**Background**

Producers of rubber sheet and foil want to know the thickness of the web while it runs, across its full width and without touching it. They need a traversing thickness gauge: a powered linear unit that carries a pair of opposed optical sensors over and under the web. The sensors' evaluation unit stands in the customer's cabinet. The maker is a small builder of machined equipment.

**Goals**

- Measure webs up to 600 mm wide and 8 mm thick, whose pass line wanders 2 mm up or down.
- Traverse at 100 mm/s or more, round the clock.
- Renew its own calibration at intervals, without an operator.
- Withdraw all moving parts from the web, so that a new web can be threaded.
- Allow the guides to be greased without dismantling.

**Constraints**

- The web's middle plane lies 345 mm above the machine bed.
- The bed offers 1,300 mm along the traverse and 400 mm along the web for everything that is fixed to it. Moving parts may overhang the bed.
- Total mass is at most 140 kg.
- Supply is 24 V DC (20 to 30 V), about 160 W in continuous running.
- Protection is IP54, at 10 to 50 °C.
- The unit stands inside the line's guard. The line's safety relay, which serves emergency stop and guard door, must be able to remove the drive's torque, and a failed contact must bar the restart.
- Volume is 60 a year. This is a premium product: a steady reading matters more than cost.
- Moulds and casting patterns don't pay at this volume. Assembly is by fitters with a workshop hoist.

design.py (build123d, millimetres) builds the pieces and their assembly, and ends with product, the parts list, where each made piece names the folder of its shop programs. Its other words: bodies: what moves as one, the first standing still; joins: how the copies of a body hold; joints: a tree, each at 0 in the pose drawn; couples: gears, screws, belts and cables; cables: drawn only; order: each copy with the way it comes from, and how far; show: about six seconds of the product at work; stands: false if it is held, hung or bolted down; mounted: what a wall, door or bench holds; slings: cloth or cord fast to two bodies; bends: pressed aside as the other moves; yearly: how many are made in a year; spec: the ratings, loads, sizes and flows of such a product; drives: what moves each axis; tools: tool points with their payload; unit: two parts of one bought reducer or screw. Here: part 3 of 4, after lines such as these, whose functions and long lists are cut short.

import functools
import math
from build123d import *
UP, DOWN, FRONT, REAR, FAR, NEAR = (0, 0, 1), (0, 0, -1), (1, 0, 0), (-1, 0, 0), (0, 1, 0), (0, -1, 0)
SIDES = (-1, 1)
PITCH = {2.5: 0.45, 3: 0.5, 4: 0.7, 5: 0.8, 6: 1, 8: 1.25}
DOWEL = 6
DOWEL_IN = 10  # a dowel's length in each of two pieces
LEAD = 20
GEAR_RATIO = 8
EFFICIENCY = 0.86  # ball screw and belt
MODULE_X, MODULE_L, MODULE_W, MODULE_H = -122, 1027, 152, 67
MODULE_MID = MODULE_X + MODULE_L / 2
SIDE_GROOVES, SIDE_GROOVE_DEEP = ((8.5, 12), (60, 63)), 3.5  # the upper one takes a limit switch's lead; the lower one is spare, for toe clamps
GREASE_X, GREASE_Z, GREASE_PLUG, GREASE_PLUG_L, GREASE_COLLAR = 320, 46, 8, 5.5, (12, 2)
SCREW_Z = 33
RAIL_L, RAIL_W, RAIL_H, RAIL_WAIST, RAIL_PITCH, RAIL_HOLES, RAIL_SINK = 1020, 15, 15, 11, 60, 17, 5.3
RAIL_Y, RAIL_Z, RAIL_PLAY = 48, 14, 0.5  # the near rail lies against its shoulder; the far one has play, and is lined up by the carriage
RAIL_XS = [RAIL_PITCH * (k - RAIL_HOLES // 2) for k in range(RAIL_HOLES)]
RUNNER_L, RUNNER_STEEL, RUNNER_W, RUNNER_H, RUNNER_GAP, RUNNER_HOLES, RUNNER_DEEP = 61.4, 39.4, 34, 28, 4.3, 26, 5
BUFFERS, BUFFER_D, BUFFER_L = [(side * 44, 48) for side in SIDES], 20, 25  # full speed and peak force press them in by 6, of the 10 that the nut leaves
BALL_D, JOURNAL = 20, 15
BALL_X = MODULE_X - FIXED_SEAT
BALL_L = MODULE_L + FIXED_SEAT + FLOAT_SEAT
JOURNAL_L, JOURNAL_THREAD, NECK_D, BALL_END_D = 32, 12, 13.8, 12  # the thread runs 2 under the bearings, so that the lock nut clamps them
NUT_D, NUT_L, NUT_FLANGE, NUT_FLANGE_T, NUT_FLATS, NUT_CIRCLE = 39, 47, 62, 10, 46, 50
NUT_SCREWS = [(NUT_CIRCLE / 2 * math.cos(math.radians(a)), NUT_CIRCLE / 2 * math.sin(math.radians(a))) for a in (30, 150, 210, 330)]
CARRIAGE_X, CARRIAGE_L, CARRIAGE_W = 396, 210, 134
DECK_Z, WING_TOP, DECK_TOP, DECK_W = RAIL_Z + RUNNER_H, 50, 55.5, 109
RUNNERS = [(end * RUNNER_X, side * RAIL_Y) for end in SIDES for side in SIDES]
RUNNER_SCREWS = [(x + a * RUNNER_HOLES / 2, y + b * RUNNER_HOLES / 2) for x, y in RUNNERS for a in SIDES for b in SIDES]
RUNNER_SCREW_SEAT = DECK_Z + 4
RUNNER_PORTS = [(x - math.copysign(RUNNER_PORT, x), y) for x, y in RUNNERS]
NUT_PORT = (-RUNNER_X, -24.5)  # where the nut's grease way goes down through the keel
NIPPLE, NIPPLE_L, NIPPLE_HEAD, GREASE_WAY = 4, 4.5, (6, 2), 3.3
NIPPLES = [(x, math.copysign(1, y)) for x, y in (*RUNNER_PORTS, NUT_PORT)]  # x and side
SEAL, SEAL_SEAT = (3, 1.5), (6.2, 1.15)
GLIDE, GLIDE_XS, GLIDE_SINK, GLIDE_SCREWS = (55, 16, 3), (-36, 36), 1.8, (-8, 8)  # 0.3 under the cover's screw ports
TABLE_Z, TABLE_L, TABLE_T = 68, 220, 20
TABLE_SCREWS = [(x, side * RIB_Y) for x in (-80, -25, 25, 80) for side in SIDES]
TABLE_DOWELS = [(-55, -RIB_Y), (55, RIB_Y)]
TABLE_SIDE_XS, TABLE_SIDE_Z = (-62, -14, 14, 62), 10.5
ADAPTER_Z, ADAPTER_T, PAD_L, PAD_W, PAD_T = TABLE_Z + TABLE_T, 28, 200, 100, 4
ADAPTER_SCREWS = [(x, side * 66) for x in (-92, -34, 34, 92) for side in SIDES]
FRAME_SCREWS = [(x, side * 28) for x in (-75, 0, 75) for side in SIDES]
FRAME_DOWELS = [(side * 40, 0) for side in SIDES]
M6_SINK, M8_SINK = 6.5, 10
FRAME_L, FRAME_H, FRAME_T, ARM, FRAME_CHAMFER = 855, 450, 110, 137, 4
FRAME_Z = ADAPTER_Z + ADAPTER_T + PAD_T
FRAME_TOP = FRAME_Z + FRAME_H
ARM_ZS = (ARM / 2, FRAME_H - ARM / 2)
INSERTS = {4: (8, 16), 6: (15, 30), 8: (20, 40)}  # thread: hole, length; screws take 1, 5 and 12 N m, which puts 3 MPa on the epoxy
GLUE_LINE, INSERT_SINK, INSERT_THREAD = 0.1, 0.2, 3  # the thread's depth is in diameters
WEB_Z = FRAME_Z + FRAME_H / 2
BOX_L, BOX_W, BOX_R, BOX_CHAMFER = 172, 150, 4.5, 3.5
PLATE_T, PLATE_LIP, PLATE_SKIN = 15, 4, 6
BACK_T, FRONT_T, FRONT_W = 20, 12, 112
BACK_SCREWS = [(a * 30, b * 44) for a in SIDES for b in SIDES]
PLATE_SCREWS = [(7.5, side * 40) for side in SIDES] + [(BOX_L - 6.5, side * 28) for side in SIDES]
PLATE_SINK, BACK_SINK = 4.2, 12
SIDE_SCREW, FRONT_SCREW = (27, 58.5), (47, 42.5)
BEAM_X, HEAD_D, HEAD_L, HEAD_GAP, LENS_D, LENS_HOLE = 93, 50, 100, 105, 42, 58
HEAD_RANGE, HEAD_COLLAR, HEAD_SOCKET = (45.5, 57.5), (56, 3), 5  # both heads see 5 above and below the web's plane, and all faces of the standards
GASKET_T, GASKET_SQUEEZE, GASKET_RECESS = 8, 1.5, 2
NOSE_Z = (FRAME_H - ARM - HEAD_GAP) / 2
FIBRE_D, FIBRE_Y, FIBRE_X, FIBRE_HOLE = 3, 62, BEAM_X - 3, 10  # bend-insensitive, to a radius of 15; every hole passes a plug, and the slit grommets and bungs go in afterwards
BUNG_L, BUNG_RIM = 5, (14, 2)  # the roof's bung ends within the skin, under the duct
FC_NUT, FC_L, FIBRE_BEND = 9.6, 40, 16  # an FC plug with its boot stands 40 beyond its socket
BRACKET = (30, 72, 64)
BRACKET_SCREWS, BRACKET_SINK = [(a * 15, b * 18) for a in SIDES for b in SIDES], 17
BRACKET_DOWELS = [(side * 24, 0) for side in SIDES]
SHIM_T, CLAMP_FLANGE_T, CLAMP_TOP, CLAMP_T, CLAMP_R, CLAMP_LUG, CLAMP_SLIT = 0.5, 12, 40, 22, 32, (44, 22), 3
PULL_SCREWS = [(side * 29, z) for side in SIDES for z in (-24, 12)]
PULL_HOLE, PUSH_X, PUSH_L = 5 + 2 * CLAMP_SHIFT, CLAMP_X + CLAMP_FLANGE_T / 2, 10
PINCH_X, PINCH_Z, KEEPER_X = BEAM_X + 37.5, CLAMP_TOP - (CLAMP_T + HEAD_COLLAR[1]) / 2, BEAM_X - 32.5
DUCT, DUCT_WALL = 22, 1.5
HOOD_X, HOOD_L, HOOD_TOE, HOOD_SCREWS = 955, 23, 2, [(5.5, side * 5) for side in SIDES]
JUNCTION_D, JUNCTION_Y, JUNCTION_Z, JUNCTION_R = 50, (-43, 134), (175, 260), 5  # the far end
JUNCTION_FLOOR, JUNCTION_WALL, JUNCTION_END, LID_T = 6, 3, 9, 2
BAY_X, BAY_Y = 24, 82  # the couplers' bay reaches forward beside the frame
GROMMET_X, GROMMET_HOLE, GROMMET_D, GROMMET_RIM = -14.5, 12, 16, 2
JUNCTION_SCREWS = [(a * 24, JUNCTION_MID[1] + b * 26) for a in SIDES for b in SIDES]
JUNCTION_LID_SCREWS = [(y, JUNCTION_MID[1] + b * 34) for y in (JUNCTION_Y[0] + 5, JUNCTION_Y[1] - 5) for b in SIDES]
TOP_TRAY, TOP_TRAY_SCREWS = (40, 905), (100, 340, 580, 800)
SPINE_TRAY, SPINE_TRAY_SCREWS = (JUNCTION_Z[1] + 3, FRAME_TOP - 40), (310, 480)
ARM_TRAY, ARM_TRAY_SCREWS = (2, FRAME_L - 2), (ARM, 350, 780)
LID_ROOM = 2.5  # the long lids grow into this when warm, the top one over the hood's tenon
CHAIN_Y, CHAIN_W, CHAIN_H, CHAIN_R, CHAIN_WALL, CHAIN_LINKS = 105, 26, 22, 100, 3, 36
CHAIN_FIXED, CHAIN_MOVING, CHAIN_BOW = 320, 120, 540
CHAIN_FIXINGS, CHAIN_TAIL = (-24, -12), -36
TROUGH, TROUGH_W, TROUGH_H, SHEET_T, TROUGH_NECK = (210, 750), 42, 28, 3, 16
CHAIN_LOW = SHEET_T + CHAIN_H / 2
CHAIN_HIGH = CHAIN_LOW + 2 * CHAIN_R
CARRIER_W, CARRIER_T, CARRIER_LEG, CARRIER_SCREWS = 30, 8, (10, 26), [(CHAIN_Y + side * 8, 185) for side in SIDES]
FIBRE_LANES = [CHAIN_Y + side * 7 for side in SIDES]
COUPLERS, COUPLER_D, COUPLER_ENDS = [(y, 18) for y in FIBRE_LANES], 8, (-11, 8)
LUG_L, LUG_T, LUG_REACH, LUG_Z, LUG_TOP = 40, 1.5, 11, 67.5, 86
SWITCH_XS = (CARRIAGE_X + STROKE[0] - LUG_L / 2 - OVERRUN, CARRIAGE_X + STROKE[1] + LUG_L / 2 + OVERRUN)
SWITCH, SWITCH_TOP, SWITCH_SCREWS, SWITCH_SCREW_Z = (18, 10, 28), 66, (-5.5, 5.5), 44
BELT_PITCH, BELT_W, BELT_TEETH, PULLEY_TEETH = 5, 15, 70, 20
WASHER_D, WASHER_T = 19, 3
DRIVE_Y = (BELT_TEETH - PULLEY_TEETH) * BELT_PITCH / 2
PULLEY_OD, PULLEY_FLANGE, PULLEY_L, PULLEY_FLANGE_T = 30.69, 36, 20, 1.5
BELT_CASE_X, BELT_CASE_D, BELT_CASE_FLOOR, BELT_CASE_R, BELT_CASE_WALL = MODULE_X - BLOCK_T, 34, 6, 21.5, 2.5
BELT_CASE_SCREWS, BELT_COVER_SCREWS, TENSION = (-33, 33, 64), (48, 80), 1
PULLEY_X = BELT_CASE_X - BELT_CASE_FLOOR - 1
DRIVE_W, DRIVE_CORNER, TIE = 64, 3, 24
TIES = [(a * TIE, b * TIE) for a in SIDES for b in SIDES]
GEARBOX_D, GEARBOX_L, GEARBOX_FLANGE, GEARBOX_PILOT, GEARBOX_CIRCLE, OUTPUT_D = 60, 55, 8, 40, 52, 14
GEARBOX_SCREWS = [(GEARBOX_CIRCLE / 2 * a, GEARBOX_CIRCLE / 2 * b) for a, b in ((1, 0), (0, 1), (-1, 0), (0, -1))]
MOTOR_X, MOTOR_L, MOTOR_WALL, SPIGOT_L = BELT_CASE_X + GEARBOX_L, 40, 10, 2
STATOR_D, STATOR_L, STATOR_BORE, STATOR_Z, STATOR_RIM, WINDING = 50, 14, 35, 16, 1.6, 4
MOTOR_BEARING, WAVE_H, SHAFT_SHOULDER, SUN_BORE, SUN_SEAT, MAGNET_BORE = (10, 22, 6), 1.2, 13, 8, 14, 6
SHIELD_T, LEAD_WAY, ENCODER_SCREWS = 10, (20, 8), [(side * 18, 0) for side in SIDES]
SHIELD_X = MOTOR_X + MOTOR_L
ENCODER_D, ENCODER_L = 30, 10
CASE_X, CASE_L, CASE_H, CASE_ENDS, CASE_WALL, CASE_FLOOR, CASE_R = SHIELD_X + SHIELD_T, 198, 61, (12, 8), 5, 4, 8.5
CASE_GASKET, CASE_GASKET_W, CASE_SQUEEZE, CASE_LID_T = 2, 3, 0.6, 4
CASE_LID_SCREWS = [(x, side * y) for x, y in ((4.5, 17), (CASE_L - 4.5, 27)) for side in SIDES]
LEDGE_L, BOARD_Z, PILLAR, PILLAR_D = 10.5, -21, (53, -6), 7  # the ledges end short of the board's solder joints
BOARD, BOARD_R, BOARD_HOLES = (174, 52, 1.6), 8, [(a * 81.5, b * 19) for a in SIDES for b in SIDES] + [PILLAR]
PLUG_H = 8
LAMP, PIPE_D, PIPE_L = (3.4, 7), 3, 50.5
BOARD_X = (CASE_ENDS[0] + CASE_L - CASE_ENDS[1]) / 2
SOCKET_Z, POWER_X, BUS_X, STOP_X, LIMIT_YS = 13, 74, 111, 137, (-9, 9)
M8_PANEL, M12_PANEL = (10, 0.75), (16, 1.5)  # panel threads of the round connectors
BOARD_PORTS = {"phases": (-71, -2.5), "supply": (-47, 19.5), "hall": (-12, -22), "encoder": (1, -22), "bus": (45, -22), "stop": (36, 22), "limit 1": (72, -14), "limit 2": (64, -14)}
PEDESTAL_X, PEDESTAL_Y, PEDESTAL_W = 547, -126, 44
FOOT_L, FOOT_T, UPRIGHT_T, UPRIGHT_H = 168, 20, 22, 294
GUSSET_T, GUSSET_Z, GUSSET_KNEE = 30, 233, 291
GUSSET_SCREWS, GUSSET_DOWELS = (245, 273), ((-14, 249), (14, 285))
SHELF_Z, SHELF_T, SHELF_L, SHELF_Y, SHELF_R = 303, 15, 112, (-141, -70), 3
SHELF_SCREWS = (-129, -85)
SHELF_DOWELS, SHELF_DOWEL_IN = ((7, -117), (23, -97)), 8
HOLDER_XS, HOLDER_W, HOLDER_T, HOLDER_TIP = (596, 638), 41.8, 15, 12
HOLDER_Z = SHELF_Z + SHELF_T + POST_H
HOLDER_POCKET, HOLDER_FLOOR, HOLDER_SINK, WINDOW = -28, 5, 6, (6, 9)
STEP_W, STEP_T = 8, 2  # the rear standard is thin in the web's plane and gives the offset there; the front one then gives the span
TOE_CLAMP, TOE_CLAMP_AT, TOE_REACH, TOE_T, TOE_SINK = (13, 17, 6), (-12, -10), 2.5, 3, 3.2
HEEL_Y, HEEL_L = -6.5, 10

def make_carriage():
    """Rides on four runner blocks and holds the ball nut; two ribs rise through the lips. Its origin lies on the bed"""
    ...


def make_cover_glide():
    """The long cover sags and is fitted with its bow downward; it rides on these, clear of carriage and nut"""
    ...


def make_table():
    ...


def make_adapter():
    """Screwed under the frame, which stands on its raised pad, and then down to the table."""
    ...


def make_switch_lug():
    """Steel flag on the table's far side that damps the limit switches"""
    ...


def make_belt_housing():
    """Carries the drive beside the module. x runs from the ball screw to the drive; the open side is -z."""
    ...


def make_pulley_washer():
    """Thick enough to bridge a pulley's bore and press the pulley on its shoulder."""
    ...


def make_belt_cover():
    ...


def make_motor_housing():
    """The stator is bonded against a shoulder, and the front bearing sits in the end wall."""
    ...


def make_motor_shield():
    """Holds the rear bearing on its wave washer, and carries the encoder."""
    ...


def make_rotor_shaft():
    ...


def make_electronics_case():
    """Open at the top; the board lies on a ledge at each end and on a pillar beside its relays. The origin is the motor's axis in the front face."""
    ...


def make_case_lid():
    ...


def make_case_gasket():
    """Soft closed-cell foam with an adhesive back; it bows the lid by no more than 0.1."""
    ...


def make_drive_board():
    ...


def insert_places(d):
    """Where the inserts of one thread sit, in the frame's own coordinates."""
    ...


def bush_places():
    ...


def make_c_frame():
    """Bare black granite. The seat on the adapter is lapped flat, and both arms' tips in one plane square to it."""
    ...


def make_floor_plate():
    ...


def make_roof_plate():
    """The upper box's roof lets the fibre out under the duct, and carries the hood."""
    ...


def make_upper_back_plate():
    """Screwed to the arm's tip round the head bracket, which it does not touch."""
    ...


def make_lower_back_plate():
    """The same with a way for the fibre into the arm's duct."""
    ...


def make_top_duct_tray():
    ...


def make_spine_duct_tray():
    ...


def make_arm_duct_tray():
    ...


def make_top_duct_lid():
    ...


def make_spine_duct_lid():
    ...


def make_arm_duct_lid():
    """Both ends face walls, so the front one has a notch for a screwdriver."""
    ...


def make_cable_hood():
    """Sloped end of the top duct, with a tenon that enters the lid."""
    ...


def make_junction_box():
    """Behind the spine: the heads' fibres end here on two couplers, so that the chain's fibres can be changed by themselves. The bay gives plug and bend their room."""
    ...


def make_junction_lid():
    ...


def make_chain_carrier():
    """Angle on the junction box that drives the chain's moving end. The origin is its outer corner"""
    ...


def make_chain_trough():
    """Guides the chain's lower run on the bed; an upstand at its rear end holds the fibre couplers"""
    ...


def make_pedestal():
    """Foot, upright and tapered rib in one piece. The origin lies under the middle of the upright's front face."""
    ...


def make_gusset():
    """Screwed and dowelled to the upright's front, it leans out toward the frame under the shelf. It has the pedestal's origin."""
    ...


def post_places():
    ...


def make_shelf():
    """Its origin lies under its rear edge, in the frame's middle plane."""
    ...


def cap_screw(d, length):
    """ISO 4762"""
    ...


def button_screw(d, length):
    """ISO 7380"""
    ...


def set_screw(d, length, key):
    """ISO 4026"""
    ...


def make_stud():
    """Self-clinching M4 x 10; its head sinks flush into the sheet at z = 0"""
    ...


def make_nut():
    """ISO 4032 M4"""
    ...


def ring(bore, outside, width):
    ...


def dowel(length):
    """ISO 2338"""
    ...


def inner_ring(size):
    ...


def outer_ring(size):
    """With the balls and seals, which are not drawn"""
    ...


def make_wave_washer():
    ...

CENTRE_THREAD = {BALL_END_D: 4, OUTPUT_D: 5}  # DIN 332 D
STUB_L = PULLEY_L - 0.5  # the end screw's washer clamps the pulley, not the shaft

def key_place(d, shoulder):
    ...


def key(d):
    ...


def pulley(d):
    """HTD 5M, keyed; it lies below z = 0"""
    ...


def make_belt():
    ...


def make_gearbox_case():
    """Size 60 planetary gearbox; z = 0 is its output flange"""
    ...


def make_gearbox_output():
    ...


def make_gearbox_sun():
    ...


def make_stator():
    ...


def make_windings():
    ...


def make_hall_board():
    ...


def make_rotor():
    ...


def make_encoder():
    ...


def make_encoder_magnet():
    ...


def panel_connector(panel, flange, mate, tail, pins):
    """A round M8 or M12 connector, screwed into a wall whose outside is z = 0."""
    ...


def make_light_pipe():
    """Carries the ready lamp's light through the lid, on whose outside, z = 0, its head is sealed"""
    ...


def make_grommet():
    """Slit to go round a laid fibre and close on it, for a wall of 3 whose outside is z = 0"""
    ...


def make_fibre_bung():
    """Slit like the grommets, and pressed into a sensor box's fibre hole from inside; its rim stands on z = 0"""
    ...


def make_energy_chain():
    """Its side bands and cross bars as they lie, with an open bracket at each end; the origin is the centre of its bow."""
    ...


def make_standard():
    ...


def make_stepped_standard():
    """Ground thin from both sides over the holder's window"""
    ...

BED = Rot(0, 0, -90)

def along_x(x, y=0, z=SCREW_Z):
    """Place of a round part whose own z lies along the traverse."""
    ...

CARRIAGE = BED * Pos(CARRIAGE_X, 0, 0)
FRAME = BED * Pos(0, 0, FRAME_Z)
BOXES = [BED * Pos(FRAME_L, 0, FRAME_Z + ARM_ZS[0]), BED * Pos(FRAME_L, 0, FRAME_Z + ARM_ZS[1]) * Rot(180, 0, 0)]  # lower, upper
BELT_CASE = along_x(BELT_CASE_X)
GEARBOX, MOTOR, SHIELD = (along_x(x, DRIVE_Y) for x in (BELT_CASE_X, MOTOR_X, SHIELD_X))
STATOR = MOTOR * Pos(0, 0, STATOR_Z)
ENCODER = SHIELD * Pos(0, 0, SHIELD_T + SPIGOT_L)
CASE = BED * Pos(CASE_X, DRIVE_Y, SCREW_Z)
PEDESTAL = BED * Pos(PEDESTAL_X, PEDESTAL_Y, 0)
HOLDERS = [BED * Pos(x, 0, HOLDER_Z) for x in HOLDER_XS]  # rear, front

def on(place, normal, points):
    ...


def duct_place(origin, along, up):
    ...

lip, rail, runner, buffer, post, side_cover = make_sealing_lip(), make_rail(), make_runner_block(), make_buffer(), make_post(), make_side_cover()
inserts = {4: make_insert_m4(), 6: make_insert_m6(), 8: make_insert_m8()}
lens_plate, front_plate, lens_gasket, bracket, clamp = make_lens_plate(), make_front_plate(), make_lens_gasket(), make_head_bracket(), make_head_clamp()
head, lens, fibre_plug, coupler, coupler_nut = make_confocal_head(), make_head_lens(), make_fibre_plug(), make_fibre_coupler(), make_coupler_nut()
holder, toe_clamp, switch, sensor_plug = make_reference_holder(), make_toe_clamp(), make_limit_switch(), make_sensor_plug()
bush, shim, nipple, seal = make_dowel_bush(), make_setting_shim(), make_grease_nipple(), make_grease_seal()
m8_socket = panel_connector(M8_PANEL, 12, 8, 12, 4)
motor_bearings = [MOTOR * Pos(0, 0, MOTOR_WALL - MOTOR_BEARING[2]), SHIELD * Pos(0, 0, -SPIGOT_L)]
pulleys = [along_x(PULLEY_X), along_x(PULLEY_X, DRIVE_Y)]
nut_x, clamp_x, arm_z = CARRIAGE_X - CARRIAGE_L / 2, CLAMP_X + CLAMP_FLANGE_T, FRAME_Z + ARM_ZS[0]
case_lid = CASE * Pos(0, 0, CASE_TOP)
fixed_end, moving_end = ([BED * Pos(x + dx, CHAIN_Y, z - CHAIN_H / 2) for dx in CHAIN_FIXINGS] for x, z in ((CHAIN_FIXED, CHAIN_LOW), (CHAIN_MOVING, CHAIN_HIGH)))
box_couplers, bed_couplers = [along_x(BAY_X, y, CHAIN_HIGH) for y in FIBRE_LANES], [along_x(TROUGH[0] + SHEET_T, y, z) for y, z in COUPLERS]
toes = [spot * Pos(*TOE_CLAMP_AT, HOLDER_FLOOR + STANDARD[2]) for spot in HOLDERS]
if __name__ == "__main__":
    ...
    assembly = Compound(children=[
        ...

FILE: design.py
        *[BED * Pos(x, MODULE_W / 2, SWITCH_TOP) * switch for x in SWITCH_XS],  # Limit switch
        *[spot * cap_screw(3, 12) for spot in on(BED, FAR, [(x + dx, MODULE_W / 2 + SWITCH[1] - 3, SWITCH_SCREW_Z) for x in SWITCH_XS for dx in SWITCH_SCREWS])],  # Switch screw

        CARRIAGE * make_carriage(),  # Carriage-1
        *[CARRIAGE * Pos(x, y, RAIL_Z) * Rot(0, 0, 180 * (x > 0)) * runner for x, y in RUNNERS],  # Runner block
        *[CARRIAGE * Pos(x, y, RUNNER_SCREW_SEAT) * cap_screw(4, 8) for x, y in RUNNER_SCREWS],  # Runner screw
        *[spot * cap_screw(5, 20) for spot in on(BED, REAR, [(nut_x - NUT_FLANGE_T, y, SCREW_Z + z) for y, z in NUT_SCREWS])],  # Nut screw
        *[on(CARRIAGE, (0, side, 0), [(x, side * CARRIAGE_W / 2, GREASE_Z)])[0] * nipple for x, side in NIPPLES],  # Grease nipple
        *[CARRIAGE * Pos(x, y, DECK_Z + SEAL_SEAT[1] / 2) * seal for x, y in RUNNER_PORTS],  # Grease seal
        *[along_x(nut_x + SEAL_SEAT[1] / 2, NUT_PORT[1]) * seal],  # Grease seal
        CARRIAGE * Pos(*NUT_PORT, DECK_TOP) * set_screw(NIPPLE, 4, 2),  # Grease way screw-1
        *[CARRIAGE * Pos(x, 0, DECK_TOP - GLIDE_SINK) * make_cover_glide() for x in GLIDE_XS],  # Cover glide
        *[CARRIAGE * Pos(x, y, DECK_TOP - GLIDE_SINK + GLIDE[2]) * button_screw(3, 8) for x in GLIDE_XS for y in GLIDE_SCREWS],  # Glide screw
        CARRIAGE * Pos(0, 0, TABLE_Z) * make_table(),  # Table-1
        *[CARRIAGE * Pos(x, y, TABLE_Z) * dowel(30) for x, y in TABLE_DOWELS],  # Table dowel
        *[CARRIAGE * Pos(x, y, ADAPTER_Z - M6_SINK) * cap_screw(6, 14) for x, y in TABLE_SCREWS],  # Table screw
        CARRIAGE * Pos(0, MODULE_W / 2, LUG_Z) * make_switch_lug(),  # Switch lug-1
        *[spot * button_screw(4, 8) for spot in on(CARRIAGE, FAR, [(x, MODULE_W / 2 + LUG_T, TABLE_Z + TABLE_SIDE_Z) for x in TABLE_SIDE_XS[1:3]])],  # Lug screw
        CARRIAGE * Pos(0, 0, ADAPTER_Z) * make_adapter(),  # Adapter-1
        *[CARRIAGE * Pos(x, y, ADAPTER_Z + ADAPTER_T - M6_SINK) * cap_screw(6, 35) for x, y in ADAPTER_SCREWS],  # Adapter screw
        *[spot * cap_screw(8, 40) for spot in on(CARRIAGE, DOWN, [(x, y, ADAPTER_Z + M8_SINK) for x, y in FRAME_SCREWS])],  # Frame screw
        *[CARRIAGE * Pos(x, y, FRAME_Z - 12) * dowel(24) for x, y in FRAME_DOWELS],  # Frame dowel

        BELT_CASE * make_belt_housing(),  # Belt housing-1
        *[spot * cap_screw(5, 16) for spot in on(BELT_CASE, DOWN, [(x, 0, -BELT_CASE_FLOOR) for x in BELT_CASE_SCREWS])],  # Belt housing screw
        *[spot * cap_screw(5, 12) for spot in on(GEARBOX, DOWN, [(x, y, -BELT_CASE_FLOOR) for x, y in GEARBOX_SCREWS])],  # Gearbox screw
        pulleys[0] * pulley(BALL_END_D),  # Screw pulley-1
        pulleys[1] * pulley(OUTPUT_D),  # Drive pulley-1
        pulleys[0] * key_place(BALL_END_D, 0) * key(BALL_END_D),  # Screw key-1
        pulleys[1] * key_place(OUTPUT_D, 0) * key(OUTPUT_D),  # Drive key-1
        *[spot * Pos(0, 0, -PULLEY_L - WASHER_T) * make_pulley_washer() for spot in pulleys],  # Pulley washer
        on(pulleys[0], DOWN, [(0, 0, -PULLEY_L - WASHER_T)])[0] * button_screw(CENTRE_THREAD[BALL_END_D], 12),  # Spindle end screw-1
        on(pulleys[1], DOWN, [(0, 0, -PULLEY_L - WASHER_T)])[0] * button_screw(CENTRE_THREAD[OUTPUT_D], 12),  # Drive end screw-1
        pulleys[0] * Pos(0, 0, -PULLEY_L / 2) * make_belt(),  # Belt-1
        BELT_CASE * Pos(0, 0, -BELT_CASE_D - LID_T) * make_belt_cover(),  # Belt cover-1
        *[spot * button_screw(4, 10) for spot in on(BELT_CASE, DOWN, [(x, 0, -BELT_CASE_D - LID_T) for x in BELT_COVER_SCREWS])],  # Belt cover screw
        GEARBOX * make_gearbox_case(),  # Gearbox case-1
        GEARBOX * make_gearbox_output(),  # Gearbox output-1
        GEARBOX * make_gearbox_sun(),  # Gearbox sun-1
        MOTOR * make_motor_housing(),  # Motor housing-1
        STATOR * make_stator(),  # Motor stator-1
        STATOR * make_windings(),  # Motor windings-1
        STATOR * make_hall_board(),  # Motor Hall board-1
        STATOR * make_rotor(),  # Motor rotor-1
        MOTOR * make_rotor_shaft(),  # Rotor shaft-1
        *[spot * inner_ring(MOTOR_BEARING) for spot in motor_bearings],  # Motor bearing inner ring
        *[spot * outer_ring(MOTOR_BEARING) for spot in motor_bearings],  # Motor bearing outer ring
        motor_bearings[1] * Pos(0, 0, MOTOR_BEARING[2]) * make_wave_washer(),  # Wave washer-1
        SHIELD * make_motor_shield(),  # Motor shield-1
        ENCODER * make_encoder_magnet(),  # Encoder magnet-1
        ENCODER * make_encoder(),  # Encoder-1
        *[ENCODER * Pos(x, y, 3) * cap_screw(3, 10) for x, y in ENCODER_SCREWS],  # Encoder screw
        CASE * make_electronics_case(),  # Electronics case-1
        *[spot * cap_screw(4, 65) for spot in on(MOTOR, DOWN, [(x, y, -GEARBOX_FLANGE) for x, y in TIES])],  # Tie screw
        CASE * Pos(BOARD_X, 0, BOARD_Z) * make_drive_board(),  # Drive board-1
        *[CASE * Pos(BOARD_X + x, y, BOARD_Z + BOARD[2]) * cap_screw(3, 6) for x, y in BOARD_HOLES],  # Board screw
        on(CASE, FAR, [(POWER_X, DRIVE_W / 2, SOCKET_Z)])[0] * panel_connector(M12_PANEL, 19, 12, 12, 5),  # Power connector-1
        on(CASE, FAR, [(BUS_X, DRIVE_W / 2, SOCKET_Z)])[0] * m8_socket,  # Bus socket-1
        on(CASE, FAR, [(STOP_X, DRIVE_W / 2, SOCKET_Z)])[0] * panel_connector(M8_PANEL, 12, 8, 12, 8),  # Stop socket-1
        *[spot * m8_socket for spot in on(CASE, FRONT, [(CASE_L, y, SOCKET_Z) for y in LIMIT_YS])],  # Limit socket
        *[spot * sensor_plug for spot in on(CASE, FRONT, [(CASE_L + 6, y, SOCKET_Z) for y in LIMIT_YS])],  # Limit plug
        case_lid * Pos(0, 0, CASE_SQUEEZE - CASE_GASKET) * make_case_gasket(),  # Case gasket-1
        case_lid * make_case_lid(),  # Case lid-1
        case_lid * Pos(BOARD_X + LAMP[0], LAMP[1], CASE_LID_T) * make_light_pipe(),  # Light pipe-1
        *[case_lid * Pos(x, y, CASE_LID_T) * button_screw(3, 10) for x, y in CASE_LID_SCREWS],  # Case lid screw

        FRAME * make_c_frame(),  # C-frame-1
        *[FRAME * spot * inserts[4] for spot in insert_places(4)],  # Insert M4
        *[FRAME * spot * inserts[6] for spot in insert_places(6)],  # Insert M6
        *[FRAME * spot * inserts[8] for spot in insert_places(8)],  # Insert M8
        *[FRAME * spot * bush for spot in bush_places()],  # Dowel bush
        BOXES[0] * make_lower_back_plate(),  # Lower back plate-1
        BOXES[1] * make_upper_back_plate(),  # Upper back plate-1

        *[spot * cap_screw(4, 16) for box in BOXES for spot in on(box, FRONT, [(BACK_T - BACK_SINK, y, z) for y, z in BACK_SCREWS])],  # Back plate screw
        *[box * bracket for box in BOXES],  # Head bracket
        *[spot * cap_screw(6, 25) for box in BOXES for spot in on(box, FRONT, [(BRACKET[0] - BRACKET_SINK, y, z) for y, z in BRACKET_SCREWS])],  # Bracket screw
        *[spot * dowel(2 * DOWEL_IN) for box in BOXES for x in (0, BRACKET[0]) for spot in on(box, FRONT, [(x - DOWEL_IN, y, z) for y, z in BRACKET_DOWELS])],  # Bracket dowel
        *[box * Pos(BRACKET[0], 0, 0) * shim for box in BOXES],  # Setting shim
        *[box * clamp for box in BOXES],  # Head clamp
        *[on(box, (0, side, 0), [(PUSH_X, y + side * (DOWEL / 2 + PUSH_L), z)])[0] * set_screw(4, PUSH_L, 2) for box in BOXES for side, (y, z) in zip(SIDES, BRACKET_DOWELS)],  # Push screw
        *[spot * ring(5.3, 10, 1) for box in BOXES for spot in on(box, FRONT, [(clamp_x, y, z) for y, z in PULL_SCREWS])],  # Pull washer
        *[spot * cap_screw(5, 25) for box in BOXES for spot in on(box, FRONT, [(clamp_x + 1, y, z) for y, z in PULL_SCREWS])],  # Pull screw
        *[on(box, NEAR, [(PINCH_X, -CLAMP_LUG[1] / 2, PINCH_Z)])[0] * cap_screw(5, 20) for box in BOXES],  # Pinch screw
        *[box * Pos(BEAM_X, 0, NOSE_Z) * head for box in BOXES],  # Confocal head
        *[box * Pos(BEAM_X, 0, NOSE_Z) * lens for box in BOXES],  # Head lens
        *[box * Pos(KEEPER_X, 0, CLAMP_TOP) * ring(4.3, 12, 1) for box in BOXES],  # Keeper washer
        *[box * Pos(KEEPER_X, 0, CLAMP_TOP + 1) * cap_screw(4, 8) for box in BOXES],  # Keeper screw
        *[on(box, DOWN, [(BEAM_X, 0, NOSE_Z - HEAD_L - HEAD_SOCKET)])[0] * fibre_plug for box in BOXES],  # Fibre plug
        *[box * lens_plate for box in BOXES],  # Lens plate
        *[box * Pos(BEAM_X, 0, ARM / 2 - GASKET_RECESS - GASKET_T) * lens_gasket for box in BOXES],  # Lens gasket
        BOXES[0] * make_floor_plate(),  # Floor plate-1
        BOXES[1] * make_roof_plate(),  # Roof plate-1
        *[spot * make_fibre_bung() for spot in on(BOXES[0], FRONT, [(BACK_T, FIBRE_Y, 0)]) + on(BOXES[1], UP, [(FIBRE_X, 0, PLATE_SKIN - ARM / 2)])],  # Fibre bung
        *[box * front_plate for box in BOXES],  # Front plate
        *[spot * cap_screw(4, 20) for box in BOXES for way in (1, -1) for spot in on(box, (0, 0, way), [(x, y, way * (ARM / 2 - PLATE_SINK)) for x, y in PLATE_SCREWS])],  # Plate screw
        *[box * Rot(turn, 0, 0) * Pos(BOX_L, -BOX_W / 2, 0) * Rot(0, 0, 90) * side_cover for box in BOXES for turn in (0, 180)],  # Side cover
        *[spot * button_screw(4, 8) for box in BOXES for side in SIDES for spot in on(box, (0, side, 0), [(SIDE_SCREW[0], side * BOX_W / 2, way * SIDE_SCREW[1]) for way in SIDES])],  # Side cover screw
        *[spot * button_screw(4, 8) for box in BOXES for spot in on(box, FRONT, [(BOX_L, a * FRONT_SCREW[0], b * FRONT_SCREW[1]) for a in SIDES for b in SIDES])],  # Side cover screw

        BED * Pos(HOOD_X, 0, FRAME_TOP) * make_cable_hood(),  # Cable hood-1
        *[spot * cap_screw(3, 12) for spot in on(BED, DOWN, [(HOOD_X + x, y, FRAME_TOP - PLATE_SKIN) for x, y in HOOD_SCREWS])],  # Hood screw
        BED * Pos(TOP_TRAY[0], 0, FRAME_TOP) * make_top_duct_tray(),  # Top duct tray-1
        duct_place((0, 0, SPINE_TRAY[0]), UP, REAR) * make_spine_duct_tray(),  # Spine duct tray-1
        duct_place((ARM_TRAY[0], FRAME_T / 2, arm_z), FRONT, FAR) * make_arm_duct_tray(),  # Arm duct tray-1
        *[BED * Pos(x, 0, FRAME_TOP + DUCT_WALL) * button_screw(4, 10) for x in TOP_TRAY_SCREWS],  # Tray screw
        *[spot * button_screw(4, 10) for spot in on(BED, REAR, [(-DUCT_WALL, 0, z) for z in SPINE_TRAY_SCREWS])],  # Tray screw
        *[spot * button_screw(4, 10) for spot in on(BED, FAR, [(x, FRAME_T / 2 + DUCT_WALL, arm_z) for x in ARM_TRAY_SCREWS])],  # Tray screw
        BED * Pos(0, 0, FRAME_TOP) * make_top_duct_lid(),  # Top duct lid-1
        duct_place((0, 0, FRAME_TOP), DOWN, REAR) * make_spine_duct_lid(),  # Spine duct lid-1
        duct_place((LID_ROOM / 2, FRAME_T / 2, arm_z), FRONT, FAR) * make_arm_duct_lid(),  # Arm duct lid-1
        BED * make_junction_box(),  # Junction box-1
        *[spot * cap_screw(4, 16) for spot in on(BED, REAR, [(-JUNCTION_FLOOR, y, z) for y, z in JUNCTION_SCREWS])],  # Junction box screw
        BED * Pos(-JUNCTION_D, 0, 0) * make_junction_lid(),  # Junction lid-1
        *[spot * button_screw(3, 8) for spot in on(BED, REAR, [(-JUNCTION_D, y, z) for y, z in JUNCTION_LID_SCREWS])],  # Junction lid screw
        *[spot * make_grommet() for spot in (BED * Pos(GROMMET_X, 0, JUNCTION_Z[1]), along_x(JUNCTION_WALL - JUNCTION_FLOOR, FIBRE_Y, arm_z))],  # Grommet
        BED * Pos(BAY_X, CHAIN_Y, CHAIN_HIGH - CHAIN_H / 2) * make_chain_carrier(),  # Chain carrier-1
        *[along_x(BAY_X + CARRIER_LEG[0], y, z) * cap_screw(4, 16) for y, z in CARRIER_SCREWS],  # Carrier screw
        BED * Pos(TROUGH[0], CHAIN_Y, 0) * make_chain_trough(),  # Chain trough-1
        BED * Pos(CHAIN_BOW, CHAIN_Y, CHAIN_LOW + CHAIN_R) * make_energy_chain(),  # Energy chain-1
        *[spot * Pos(0, 0, -SHEET_T) * make_stud() for spot in fixed_end],  # Chain stud
        *[spot * Pos(0, 0, CHAIN_WALL) * make_nut() for spot in fixed_end],  # Chain nut
        *[spot * Pos(0, 0, CHAIN_WALL) * button_screw(4, 10) for spot in moving_end],  # Chain screw
        *[spot * coupler for spot in box_couplers + bed_couplers],  # Fibre coupler
        *[along_x(TROUGH[0] - 2, y, z) * coupler_nut for y, z in COUPLERS],  # Coupler nut
        *[on(spot, DOWN, [(0, 0, COUPLER_ENDS[0])])[0] * fibre_plug for spot in box_couplers],  # Fibre plug
        *[spot * Pos(0, 0, COUPLER_ENDS[1]) * fibre_plug for spot in box_couplers + bed_couplers],  # Fibre plug

        PEDESTAL * make_pedestal(),  # Pedestal-1
        PEDESTAL * make_gusset(),  # Gusset-1
        *[along_x(PEDESTAL_X - UPRIGHT_T, PEDESTAL_Y + y, z) * dowel(30) for y, z in GUSSET_DOWELS],  # Gusset dowel
        *[spot * cap_screw(8, 30) for spot in on(PEDESTAL, REAR, [(M8_SINK - 1 - UPRIGHT_T, 0, z) for z in GUSSET_SCREWS])],  # Gusset screw
        BED * Pos(PEDESTAL_X, 0, SHELF_Z) * make_shelf(),  # Shelf-1
        *[BED * Pos(PEDESTAL_X + x, y, SHELF_Z - SHELF_DOWEL_IN) * dowel(2 * SHELF_DOWEL_IN) for x, y in SHELF_DOWELS],  # Shelf dowel
        *[BED * Pos(PEDESTAL_X + GUSSET_T / 2, y, SHELF_Z + SHELF_T - M6_SINK) * cap_screw(6, 20) for y in SHELF_SCREWS],  # Shelf screw
        *[BED * Pos(x, y, SHELF_Z + SHELF_T) * post for x, y in post_places()],  # Post
        *[spot * holder for spot in HOLDERS],  # Reference holder
        *[BED * Pos(x, y, HOLDER_Z + HOLDER_T - HOLDER_SINK) * cap_screw(5, 40) for x, y in post_places()],  # Holder screw
        HOLDERS[0] * Pos(0, 0, HOLDER_FLOOR) * make_stepped_standard(),  # Stepped standard-1
        HOLDERS[1] * Pos(0, 0, HOLDER_FLOOR) * make_standard(),  # Thickness standard-1
        *[spot * toe_clamp for spot in toes],  # Toe clamp
        *[spot * Pos(0, 0, TOE_T - TOE_SINK) * cap_screw(3, 12) for spot in toes],  # Toe clamp screw
        *[spot * Pos(*TOE_CLAMP_AT, HOLDER_FLOOR) * Pos(0, HEEL_Y, HEEL_L) * set_screw(3, HEEL_L, 1.5) for spot in HOLDERS],  # Heel screw
    ])


ALUMINIUM, PROFILE, SHEET = "aluminium 6061-T6", "aluminium 6063-T6", "aluminium 5052-H32"
BLACK, SILVER, GREY = "#1d1d1f anodised aluminium", "#c4c4c6 anodised aluminium", "#9b9b9d anodised aluminium"
GUIDE = "size 15, interchangeable"
BALL_SCREW = f"ball screw and nut {BALL_D} x {LEAD}, thread {BALL_L} long, 11.1 kN"
GEARBOX_NAME = f"planetary gearbox size {GEARBOX_D}, {GEAR_RATIO}:1, 6 N m, with motor pinion"
MOTOR_NAME = "frameless torque motor 50 x 14, bore 26, 0.42 N m, 20 V 10.6 A winding, Hall sensors"
ENCODER_NAME = "multiturn absolute magnetic encoder kit, 4096 counts, 5 V, SSI"
HEAD_NAME = f"chromatic confocal lens tube {HEAD_D} x {HEAD_L} with locating collar, measuring from {HEAD_RANGE[0]} to {HEAD_RANGE[1]} mm, FC socket"
STONE_NAME = f"lapped black granite C-frame {FRAME_L} x {FRAME_H} x {FRAME_T} with bonded inserts, from a stone works"
FIXED_NAME = "angular contact ball bearing 7202 B 2RS, 15 x 35 x 11"


def made(name, material, finish, **more):
    return {name: {"folder": name.lower().replace(" ", "_").replace("-", "_"), "material": material, "finish": finish, **more}}


def bought(name, material, finish, grams, *threads, **more):
    return {"bought": name, "material": material, "finish": finish, "grams": grams, **({"threads": list(threads)} if threads else {}), **more}


def thread(male, d, z0, z1, x=0, y=0, pitch=None):
    return {"male": male, "d": d, "pitch": pitch or PITCH[d], "from": [x, y, z0], "to": [x, y, z1]}


def black(standard):
    return {"bought": standard, "finish": "blackened steel"}


def bright(standard):
    return {"bought": standard, "finish": "stainless steel"}


def copies(name, last, first=1):
    return [f"{name}-{k}" for k in range(first, last + 1)]


def on_bed(point):
    """A point or direction of the sizes, as BED turns it."""
    return [round(v, 2) for v in (BED * Pos(point)).position]


def put(names, way=None, travel=40, **more):
    step = {"put": [names] if isinstance(names, str) else names, **more}
    return {**step, "from": on_bed(way), "travel": travel} if way else step


def group(name, *steps):
    return {"group": name, "steps": list(steps)}


def cable(d, finish, *through):
    return {"d": d, "finish": finish, "through": [[body, on_bed(point), on_bed(way)] for body, point, way in through]}


def stone_inserts():
    return [copy for d in INSERTS for copy in copies(f"Insert M{d}", len(insert_places(d)))] + copies("Dowel bush", len(bush_places()))


def fibre_ways():
    """For each head, one fibre from its plug to the junction box, and one from there through the chain to the bed."""
    beam, plug, duct, arm = FRAME_L + BEAM_X, NOSE_Z - HEAD_L - HEAD_SOCKET - FC_L, FRAME_TOP + 13, FRAME_Z + ARM_ZS[0]
    inside, outside = BAY_X + COUPLER_ENDS[0] - FC_L, COUPLER_ENDS[1] + FC_L
    turn = inside - FIBRE_BEND
    upper = [((beam, 0, FRAME_Z + ARM_ZS[1] - plug), UP), *[((FRAME_L + FIBRE_X, 0, FRAME_TOP - z), UP) for z in (PLATE_SKIN + BUNG_RIM[1], 1)],
             ((FRAME_L + FIBRE_X - FIBRE_BEND, 0, FRAME_TOP - 1 + FIBRE_BEND), REAR), ((FRAME_L / 2, 0, duct), REAR), ((31, 0, duct + 2), REAR), ((GROMMET_X, 0, duct - 43), DOWN),
             ((GROMMET_X, 0, WEB_Z + 55), DOWN), ((GROMMET_X, 0, JUNCTION_Z[1] - 5), DOWN), ((-30, 40, CHAIN_HIGH), (-0.35, 0.94, 0)), ((turn, FIBRE_LANES[0] - FIBRE_BEND, CHAIN_HIGH), FAR)]
    lower = [((beam, 0, arm + plug), DOWN), ((beam - 7, 15, arm + plug - FIBRE_BEND), (-0.42, 0.91, 0)), ((beam - 38, 50, FRAME_Z + 32), (-0.5, 0.4, 0.77)), ((FRAME_L + BACK_T + BUNG_RIM[1], FIBRE_Y, arm), REAR),
             ((FRAME_L - 5, FIBRE_Y, arm), REAR), ((FRAME_L / 2, FIBRE_Y, arm), REAR), ((-8, FIBRE_Y, arm), REAR), ((turn, FIBRE_LANES[1] - 14, CHAIN_HIGH - 8), (0, 0.87, 0.5))]
    for way, (y, socket_z) in zip((upper, lower), COUPLERS):
        yield cable(FIBRE_D, "black rubber", *[("frame", *spot) for spot in way], ("frame", (inside, y, CHAIN_HIGH), FRONT))
        moving = [((x, y, CHAIN_HIGH), FRONT) for x in (BAY_X + outside, CHAIN_MOVING)]
        chain = [((CHAIN_BOW, y, CHAIN_HIGH), FRONT), ((CHAIN_BOW + CHAIN_R, y, CHAIN_LOW + CHAIN_R), DOWN), ((CHAIN_BOW, y, CHAIN_LOW), REAR), ((CHAIN_FIXED + CHAIN_TAIL, y, CHAIN_LOW), REAR)]
        fixed = chain + [((TROUGH[0] + SHEET_T + outside, y, socket_z), REAR)]
        yield cable(FIBRE_D, "black rubber", *[("frame", *spot) for spot in moving], *[("base", *spot) for spot in fixed])


def switch_leads():
    """The rear switch's lead runs beside the drive, the front one's in the body's upper groove."""
    tail, z, y, groove = CASE_X + CASE_L + 34, SCREW_Z + SOCKET_Z, MODULE_W / 2 + SWITCH[1] / 2, (MODULE_W / 2 - 1.8, sum(SIDE_GROOVES[1]) / 2)
    rear = [((SWITCH_XS[0] + SWITCH[0] / 2, y, z), FRONT), ((tail, y, z), FRONT), ((tail + 17, DRIVE_Y - 26, z), FAR), ((tail, DRIVE_Y + LIMIT_YS[0], z), REAR)]
    front = [((SWITCH_XS[1] - SWITCH[0] / 2, y, groove[1]), REAR), ((SWITCH_XS[1] - 50, *groove), REAR), ((tail + 90, *groove), REAR), ((tail + 45, CHAIN_Y, 54), (-0.4, 0.9, -0.15)), ((tail, DRIVE_Y + LIMIT_YS[1], z), REAR)]
    return [cable(2.8, "black rubber", *[("base", *spot) for spot in way]) for way in (rear, front)]


def drive_wires():
    """Each wire in the electronics case ends at one of the board's keyed sockets; the crimped plug housings are not drawn"""
    def port(name, dx=0, dy=0):
        x, y = BOARD_PORTS[name]
        return "base", (CASE_X + BOARD_X + x + dx, DRIVE_Y + y + dy, SCREW_Z + BOARD_Z + BOARD[2] + PLUG_H), DOWN

    def motor(y, z):
        return [("base", (x, DRIVE_Y + y, SCREW_Z + z), FRONT) for x in (MOTOR_X + STATOR_Z + STATOR_L + WINDING + 1, CASE_X + CASE_ENDS[0])]

    top, wall, rear = SCREW_Z + SOCKET_Z, DRIVE_Y + DRIVE_W / 2 - 15, CASE_X + CASE_L - 15
    phases = [cable(1.6, colour, *motor(y, z), port("phases", 0, dy)) for colour, y, z, dy in (("brown plastic", -1.5, 18, -4), ("black plastic", -2.4, 20.4, 0), ("grey plastic", -0.8, 22.4, 4))]
    return phases + [
        cable(2.6, "grey plastic", *motor(1.8, 19.8), port("hall")),
        cable(3, "grey plastic", ("base", (SHIELD_X + SHIELD_T + SPIGOT_L + ENCODER_L, DRIVE_Y - 9, SCREW_Z + 8), FRONT), ("base", (CASE_X + BOARD_X - 25, DRIVE_Y - 16, top - 2), FRONT), port("encoder")),
        cable(2, "brown plastic", ("base", (CASE_X + POWER_X - 2.2, wall, top + 1.6), NEAR), port("supply", -2)),
        cable(2, "blue plastic", ("base", (CASE_X + POWER_X + 2.7, wall, top), NEAR), port("supply", 2)),
        cable(3, "green plastic", ("base", (CASE_X + BUS_X, wall, top), NEAR), port("bus")),
        cable(3, "yellow plastic", ("base", (CASE_X + STOP_X, wall, top), NEAR), ("base", (CASE_X + STOP_X, wall - 10, top - 10), DOWN), port("stop")),
        cable(2.2, "grey plastic", ("base", (rear, DRIVE_Y + LIMIT_YS[0], top), REAR), port("limit 1")),
        cable(2.2, "grey plastic", ("base", (rear, DRIVE_Y + LIMIT_YS[1], top), REAR), ("base", (rear - 16, DRIVE_Y - 4, top), (-0.3, -0.95, 0)), port("limit 2")),  # over the relays
    ]


def box_steps(k, back_plate, outer_plate):
    """One sensor box: the beam is set while the box is still open. The keeper holds the head on its seat when the pinch screw is eased."""
    web, away = (UP, DOWN) if k == 1 else (DOWN, UP)
    left, right = (NEAR, FAR) if k == 1 else (FAR, NEAR)
    four = lambda name, n=k: copies(name, 4 * n, 4 * n - 3)
    two = lambda name, n: copies(name, 2 * n, 2 * n - 1)
    return [
        put(back_plate, FRONT), put(four("Back plate screw"), FRONT),
        group(f"bracket {k}", put(f"Head bracket-{k}"), put(two("Bracket dowel", 2 * k - 1), REAR, 15), put(two("Bracket dowel", 2 * k), FRONT, 15)),
        put(f"@bracket {k}", FRONT), put(four("Bracket screw"), FRONT), put(f"Setting shim-{k}", FRONT, 15),
        group(f"clamp {k}", put(f"Head clamp-{k}"), put(f"Pinch screw-{k}", left, 25)),
        put(f"@clamp {k}", FRONT), put(four("Pull washer"), FRONT, 20), put(four("Pull screw"), FRONT, 30), put(f"Push screw-{2 * k - 1}", left, 15), put(f"Push screw-{2 * k}", right, 15),
        group(f"head {k}", put([f"Confocal head-{k}", f"Head lens-{k}"])), put(f"@head {k}", web, 45), put(f"Keeper washer-{k}", web, 10), put(f"Keeper screw-{k}", web, 15), put(f"Fibre plug-{k}", away, 15),
        put(outer_plate, away, 20), put(f"Front plate-{k}", FRONT), put(four("Plate screw", 2 * k), away, 25),
        put(f"Fibre bung-{k}", FRONT if k == 1 else web, 10),  # from inside, while the box's sides are open
        group(f"lens plate {k}", put(f"Lens plate-{k}"), put(f"Lens gasket-{k}", web, 15)), put(f"@lens plate {k}", web, 55), put(four("Plate screw", 2 * k - 1), web, 25),
        put(f"Side cover-{2 * k - 1}", left, 20), put(f"Side cover-{2 * k}", right, 20),
        put(two("Side cover screw", 2 * k - 1), left, 12), put(two("Side cover screw", 2 * k), right, 12), put(four("Side cover screw", k + 2), FRONT, 12),
    ]


def far_rail_screws(covered):
    """Those that lie under the carriage as drawn, or the others."""
    return [f"Rail screw-{k}" for k, x in enumerate(RAIL_XS, RAIL_HOLES + 1) if (abs(MODULE_MID + x - CARRIAGE_X) < CARRIAGE_L / 2) == covered]


def thrust(torque):
    return round(2 * math.pi * torque * EFFICIENCY / (LEAD / 1000))


product = {
    "name": "Traversing C-frame thickness gauge",
    "yearly": 60,
    "pieces": {
        **made("Module body", PROFILE, SILVER),
        **made("Module cover", PROFILE, "#e4e4e6 anodised aluminium"),
        **made("Front end block", ALUMINIUM, BLACK),
        **made("Rear end block", ALUMINIUM, BLACK),
        **made("Bearing cap", ALUMINIUM, BLACK),
        **made("Bearing retainer", ALUMINIUM, BLACK),
        **made("Carriage", ALUMINIUM, BLACK),
        **made("Cover glide", "acetal (POM)", "white plastic"),
        **made("Table", ALUMINIUM, BLACK),
        **made("Adapter", ALUMINIUM, BLACK),
        **made("Switch lug", "steel DC01", "zinc steel"),
        **made("Belt housing", ALUMINIUM, BLACK),
        **made("Belt cover", SHEET, BLACK),
        **made("Pulley washer", "steel C45", "zinc steel"),
        **made("Motor housing", ALUMINIUM, BLACK),
        **made("Motor shield", ALUMINIUM, BLACK),
        **made("Rotor shaft", "steel C45", "steel"),
        **made("Electronics case", ALUMINIUM, BLACK),
        **made("Case lid", SHEET, BLACK),
        **made("Case gasket", "foam", "black foam"),
        **made("Drive board", "FR4", "green"),
        **made("Lower back plate", ALUMINIUM, BLACK),
        **made("Upper back plate", ALUMINIUM, BLACK),
        **made("Lens plate", ALUMINIUM, BLACK),
        **made("Floor plate", ALUMINIUM, BLACK),
        **made("Roof plate", ALUMINIUM, BLACK),
        **made("Front plate", ALUMINIUM, BLACK),
        **made("Side cover", SHEET, BLACK),
        **made("Lens gasket", "foam", "black foam"),
        **made("Head bracket", "stainless steel 303", "stainless steel"),
        **made("Setting shim", "stainless steel 304", "stainless steel"),
        **made("Head clamp", ALUMINIUM, BLACK),
        **made("Top duct tray", PROFILE, BLACK),
        **made("Spine duct tray", PROFILE, BLACK),
        **made("Arm duct tray", PROFILE, BLACK),
        **made("Top duct lid", "PVC", "#1d1d1f plastic"),
        **made("Spine duct lid", "PVC", "#1d1d1f plastic"),
        **made("Arm duct lid", "PVC", "#1d1d1f plastic"),
        **made("Cable hood", ALUMINIUM, BLACK),
        **made("Junction box", ALUMINIUM, BLACK),
        **made("Junction lid", SHEET, BLACK),
        **made("Chain carrier", ALUMINIUM, BLACK),
        **made("Chain trough", "stainless steel 304", "stainless steel"),
        **made("Pedestal", ALUMINIUM, GREY),
        **made("Gusset", ALUMINIUM, GREY),
        **made("Shelf", ALUMINIUM, GREY),
        **made("Post", ALUMINIUM, BLACK),
        **made("Reference holder", ALUMINIUM, BLACK),
        **made("Toe clamp", "stainless steel 303", "stainless steel"),

        "C-frame": bought(STONE_NAME, "granite", "#4b4b4e stone", 83000),
        **{f"Insert M{d}": bought(STONE_NAME, "stainless steel", "stainless steel", grams, thread(False, d, -INSERT_SINK, -INSERT_SINK - INSERT_THREAD * d)) for d, grams in zip(INSERTS, (4.5, 35, 85))},
        "Dowel bush": bought(STONE_NAME, "stainless steel", "stainless steel", 10),
        "Rail": bought(f"profile rail {GUIDE}, {RAIL_L} long", "bearing steel", "ground steel", round(1.45 * RAIL_L)),
        "Runner block": bought(f"ball runner block {GUIDE}, 11.4 kN", "bearing steel", "ground steel", 180,
                               *[thread(False, 4, RUNNER_H, RUNNER_H - RUNNER_DEEP, a * RUNNER_HOLES / 2, b * RUNNER_HOLES / 2) for a in SIDES for b in SIDES]),
        "Ball screw": bought(BALL_SCREW, "bearing steel", "bright steel", 2500, thread(True, BALL_D, 0, BALL_L, pitch=LEAD), thread(True, JOURNAL, -JOURNAL_L, JOURNAL_THREAD - JOURNAL_L, pitch=1),
                             thread(False, CENTRE_THREAD[BALL_END_D], PULLEY_X - BALL_X - STUB_L, PULLEY_X - BALL_X - STUB_L + 12)),
        "Ball nut": bought(BALL_SCREW, "bearing steel", "grey steel", 382, thread(False, BALL_D, -NUT_FLANGE_T, NUT_L - NUT_FLANGE_T, pitch=LEAD)),
        "Fixed bearing inner ring": bought(FIXED_NAME, "bearing steel", "ground steel", 15),
        "Fixed bearing outer ring": bought(FIXED_NAME, "bearing steel", "ground steel", 30),
        "Floating bearing inner ring": {"bought": "BEARING 6002"},
        "Floating bearing outer ring": {"bought": "BEARING 6002"},
        "Motor bearing inner ring": {"bought": "BEARING 6900"},
        "Motor bearing outer ring": {"bought": "BEARING 6900"},
        "Lock nut": bought("slotted bearing lock nut M15 x 1, self-locking", "steel", "blackened steel", 15, thread(False, JOURNAL, 0, 8, pitch=1)),
        "Circlip": bought("shaft circlip DIN 471 15 x 1, groove 14.3 x 1.1", "spring steel", "blackened steel", 0.7, flexible=True),
        "Wave washer": bought("wave spring washer for a 22 bearing, 21.6 x 17.8 x 0.3, free height 2.2, 30 N", "spring steel", "blackened steel", 0.3, flexible=True),
        "Sealing lip": bought(f"T-foot lip seal profile, NBR, cut to {MODULE_L}", "rubber NBR", "black rubber", 28, flexible=True),
        "Buffer": bought(f"polyurethane buffer {BUFFER_D} x {BUFFER_L}, 85 Shore A, with M6 x 10 stud", "polyurethane", "black rubber", 13, thread(True, 6, 0, -10)),
        "Grease plug": bought("screw plug M8 x 1 with collar and hexagon socket", "steel", "blackened steel", 3.5, thread(True, GREASE_PLUG, 0, -GREASE_PLUG_L, pitch=1)),
        "Grease nipple": bought("funnel-type grease nipple DIN 3405, M4", "steel", "zinc steel", 0.8, thread(True, NIPPLE, 0, -NIPPLE_L)),
        "Grease seal": {"bought": f"ORING {SEAL[0]}x{SEAL[1]}", "material": "rubber NBR"},
        "Limit switch": bought("inductive proximity switch, PNP normally closed, 10 to 36 V, 3 mm range", "PBT", "black plastic", 12),
        "Screw pulley": bought(f"timing pulley HTD 5M, {PULLEY_TEETH} teeth, {BELT_W} wide, bore {BALL_END_D} with keyway", "aluminium", "aluminium", 35),
        "Drive pulley": bought(f"timing pulley HTD 5M, {PULLEY_TEETH} teeth, {BELT_W} wide, bore {OUTPUT_D} with keyway", "aluminium", "aluminium", 33),
        "Screw key": bought("parallel key DIN6885 A 4 x 4 x 16, steel C45", "steel", "steel", 1.9),
        "Drive key": bought("parallel key DIN6885 A 5 x 5 x 16, steel C45", "steel", "steel", 2.9),
        "Belt": bought(f"timing belt HTD 5M, {BELT_W} wide, endless, {BELT_TEETH * BELT_PITCH} long, {BELT_TEETH} teeth", "rubber", "black rubber", 18, flexible=True),
        "Gearbox case": bought(GEARBOX_NAME, "steel", "blackened steel", 690, *[thread(False, 5, 0, 8, x, y) for x, y in GEARBOX_SCREWS]),
        "Gearbox output": bought(GEARBOX_NAME, "steel", "ground steel", 190, thread(False, CENTRE_THREAD[OUTPUT_D], PULLEY_X - BELT_CASE_X - STUB_L, PULLEY_X - BELT_CASE_X - STUB_L + 12)),
        "Gearbox sun": bought(GEARBOX_NAME, "steel", "ground steel", 13),
        "Motor stator": bought(MOTOR_NAME, "laminated silicon steel", "steel", 69),
        "Motor windings": bought(MOTOR_NAME, "copper, potted", "copper", 43),
        "Motor Hall board": bought(MOTOR_NAME, "glass-epoxy board", "green", 2),
        "Motor rotor": bought(MOTOR_NAME, "steel ring with neodymium magnets", "nickel", 49),
        "Encoder": bought(ENCODER_NAME, "PBT", "black plastic", 14),
        "Encoder magnet": bought(ENCODER_NAME, "steel hub with magnet", "nickel", 5),
        "Power connector": bought("M12 L-coded screw-in panel plug with O-ring, 5 pins, 63 V 16 A", "brass", "nickel", 18, thread(True, M12_PANEL[0], 0, -12, pitch=M12_PANEL[1])),
        "Bus socket": bought("M8 D-coded screw-in panel socket with O-ring, 4 pins", "brass", "nickel", 7, thread(True, M8_PANEL[0], 0, -12, pitch=M8_PANEL[1])),
        "Stop socket": bought("M8 A-coded screw-in panel socket with O-ring, 8 pins, 30 V 1.5 A", "brass", "nickel", 7, thread(True, M8_PANEL[0], 0, -12, pitch=M8_PANEL[1])),
        "Limit socket": bought("M8 A-coded screw-in panel socket with O-ring, 4 pins, 60 V 3 A", "brass", "nickel", 7, thread(True, M8_PANEL[0], 0, -12, pitch=M8_PANEL[1]), thread(False, 8, 6, -1, pitch=1)),
        "Limit plug": bought("moulded M8 A-coded plug, 4 pins", "TPU", "black plastic", 6, thread(True, 8, 0, -6.5, pitch=1)),
        "Confocal head": bought(HEAD_NAME, "aluminium", "#e8e8ea anodised aluminium", 420, thread(True, 8, -HEAD_L - 1, -HEAD_L - HEAD_SOCKET, pitch=0.75)),
        "Head lens": bought(HEAD_NAME, "glass", "#a9cdee glass", 12),
        "Fibre plug": bought("keyed FC/APC fibre plug with a boot for 3 mm cable", "brass", "nickel", 4, thread(False, 8, 0, -4, pitch=0.75)),
        "Fibre coupler": bought("FC/APC bulkhead coupler", "brass", "nickel", 6, thread(True, COUPLER_D, 0, COUPLER_ENDS[0], pitch=0.75), thread(True, COUPLER_D, 3, COUPLER_ENDS[1], pitch=0.75)),
        "Coupler nut": bought("panel nut M8 x 0.75", "brass", "nickel", 0.6, thread(False, COUPLER_D, 0, 2, pitch=0.75)),
        "Grommet": bought(f"slit rubber grommet for a 12 mm hole and a {FIBRE_D} mm cable, 3 mm panel", "rubber", "black rubber", 1.4, flexible=True),
        "Fibre bung": bought(f"slit rubber bung for a {FIBRE_HOLE} mm hole and a {FIBRE_D} mm cable", "rubber", "black rubber", 0.8, flexible=True),
        "Light pipe": bought(f"light pipe {PIPE_D} x {PIPE_L} with a panel head", "PC", "clear", 0.4),
        "Energy chain": bought(f"energy chain {CHAIN_W} x {CHAIN_H}, bend radius {CHAIN_R}, {CHAIN_LINKS} links, end brackets with strain relief", "PA6", "black plastic", 220,
                               flexible=True),
        "Thickness standard": bought("certified ceramic thickness standard 38 x 10 x 8", "zirconia ceramic", "#efe9d8 ceramic", 18),
        "Stepped standard": bought(f"certified ceramic step standard 38 x 10 x 8, with a step {STEP_T} thick", "zirconia ceramic", "#efe9d8 ceramic", 15),
        "Keeper washer": bought("large washer ISO 7093, 4.3 x 12 x 1", "stainless steel", "stainless steel", 0.8),

        "Rail screw": black("ISO4762 M4x16"), "End block screw": bright("ISO4762 M8x55"), "Module cover screw": black("ISO4762 M4x35"),
        "Retainer screw": black("ISO4762 M3x12"), "Cap screw": black("ISO4762 M2.5x10"), "Switch screw": black("ISO4762 M3x12"),
        "Runner screw": black("ISO4762 M4x8"), "Nut screw": black("ISO4762 M5x20"), "Glide screw": black("ISO7380 M3x8"), "Table screw": black("ISO4762 M6x14"), "Lug screw": bright("ISO7380 M4x8"),
        "Adapter screw": black("ISO4762 M6x35"), "Frame screw": black("ISO4762 M8x40"),
        "Grease way screw": black("ISO4026 M4x4"),  # goes in with thread sealant
        "Table dowel": {"bought": "ISO2338 6x30"}, "Frame dowel": {"bought": "ISO2338 6x24"}, "Gusset dowel": {"bought": "ISO2338 6x30"}, "Shelf dowel": {"bought": "ISO2338 6x16"}, "Bracket dowel": {"bought": "ISO2338 6x20"},
        "Belt housing screw": black("ISO4762 M5x16"), "Gearbox screw": black("ISO4762 M5x12"), "Belt cover screw": black("ISO7380 M4x10"),
        "Spindle end screw": black("ISO7380 M4x12"), "Drive end screw": black("ISO7380 M5x12"),  # these two turn both ways, and go in with threadlocker
        "Encoder screw": black("ISO4762 M3x10"), "Tie screw": black("ISO4762 M4x65"), "Board screw": bright("ISO4762 M3x6"), "Case lid screw": bright("ISO7380 M3x10"),
        "Back plate screw": bright("ISO4762 M4x16"), "Bracket screw": bright("ISO4762 M6x25"), "Push screw": bright("ISO4026 M4x10"), "Pull washer": bright("ISO7089 M5"), "Keeper screw": bright("ISO4762 M4x8"),
        "Pull screw": bright("ISO4762 M5x25"), "Pinch screw": bright("ISO4762 M5x20"), "Plate screw": bright("ISO4762 M4x20"), "Side cover screw": bright("ISO7380 M4x8"),
        "Hood screw": bright("ISO4762 M3x12"), "Tray screw": bright("ISO7380 M4x10"), "Junction box screw": bright("ISO4762 M4x16"), "Junction lid screw": black("ISO7380 M3x8"),
        "Carrier screw": bright("ISO4762 M4x16"), "Chain screw": bright("ISO7380 M4x10"), "Chain stud": bright("STUD M4x10"), "Chain nut": bright("ISO4032 M4"),
        "Gusset screw": bright("ISO4762 M8x30"), "Shelf screw": bright("ISO4762 M6x20"), "Holder screw": bright("ISO4762 M5x40"), "Toe clamp screw": black("ISO4762 M3x12"), "Heel screw": black("ISO4026 M3x10"),
    },

    "bodies": {
        "base": ["Module body-1"],
        "frame": [
            *[f"{name}-1" for name in ("Carriage", "Ball nut", "Grease way screw", "Table", "Switch lug", "Adapter", "C-frame", "Lower back plate", "Upper back plate", "Floor plate", "Roof plate", "Cable hood", "Top duct tray",
                                       "Spine duct tray", "Arm duct tray", "Top duct lid", "Spine duct lid", "Arm duct lid", "Junction box", "Junction lid", "Chain carrier")],
            *stone_inserts(),
            *[copy for name, count in {
                "Runner block": 4, "Runner screw": 16, "Nut screw": 4, "Grease nipple": 5, "Grease seal": 5, "Cover glide": 2, "Glide screw": 4, "Table dowel": 2, "Table screw": 8, "Lug screw": 2, "Adapter screw": 8, "Frame screw": 6, "Frame dowel": 2,
                "Back plate screw": 8, "Head bracket": 2, "Bracket dowel": 8, "Bracket screw": 8, "Setting shim": 2, "Head clamp": 2, "Push screw": 4, "Pull washer": 8, "Pull screw": 8, "Keeper washer": 2, "Keeper screw": 2,
                "Pinch screw": 2, "Confocal head": 2, "Head lens": 2, "Fibre plug": 6, "Fibre coupler": 2, "Lens plate": 2, "Lens gasket": 2, "Front plate": 2, "Plate screw": 16, "Side cover": 4, "Side cover screw": 16,
                "Hood screw": 2, "Tray screw": 9, "Junction box screw": 4, "Junction lid screw": 4, "Carrier screw": 2, "Chain screw": 2, "Grommet": 2, "Fibre bung": 2}.items() for copy in copies(name, count)]],
        "ball screw": ["Ball screw-1", *copies("Fixed bearing inner ring", 2), "Lock nut-1", "Floating bearing inner ring-1", "Circlip-1", "Screw pulley-1", "Screw key-1", "Pulley washer-1", "Spindle end screw-1"],
        "drive output": ["Gearbox output-1", "Drive pulley-1", "Drive key-1", "Pulley washer-2", "Drive end screw-1"],
        "rotor": ["Rotor shaft-1", "Motor rotor-1", *copies("Motor bearing inner ring", 2), "Gearbox sun-1", "Encoder magnet-1"],
    },
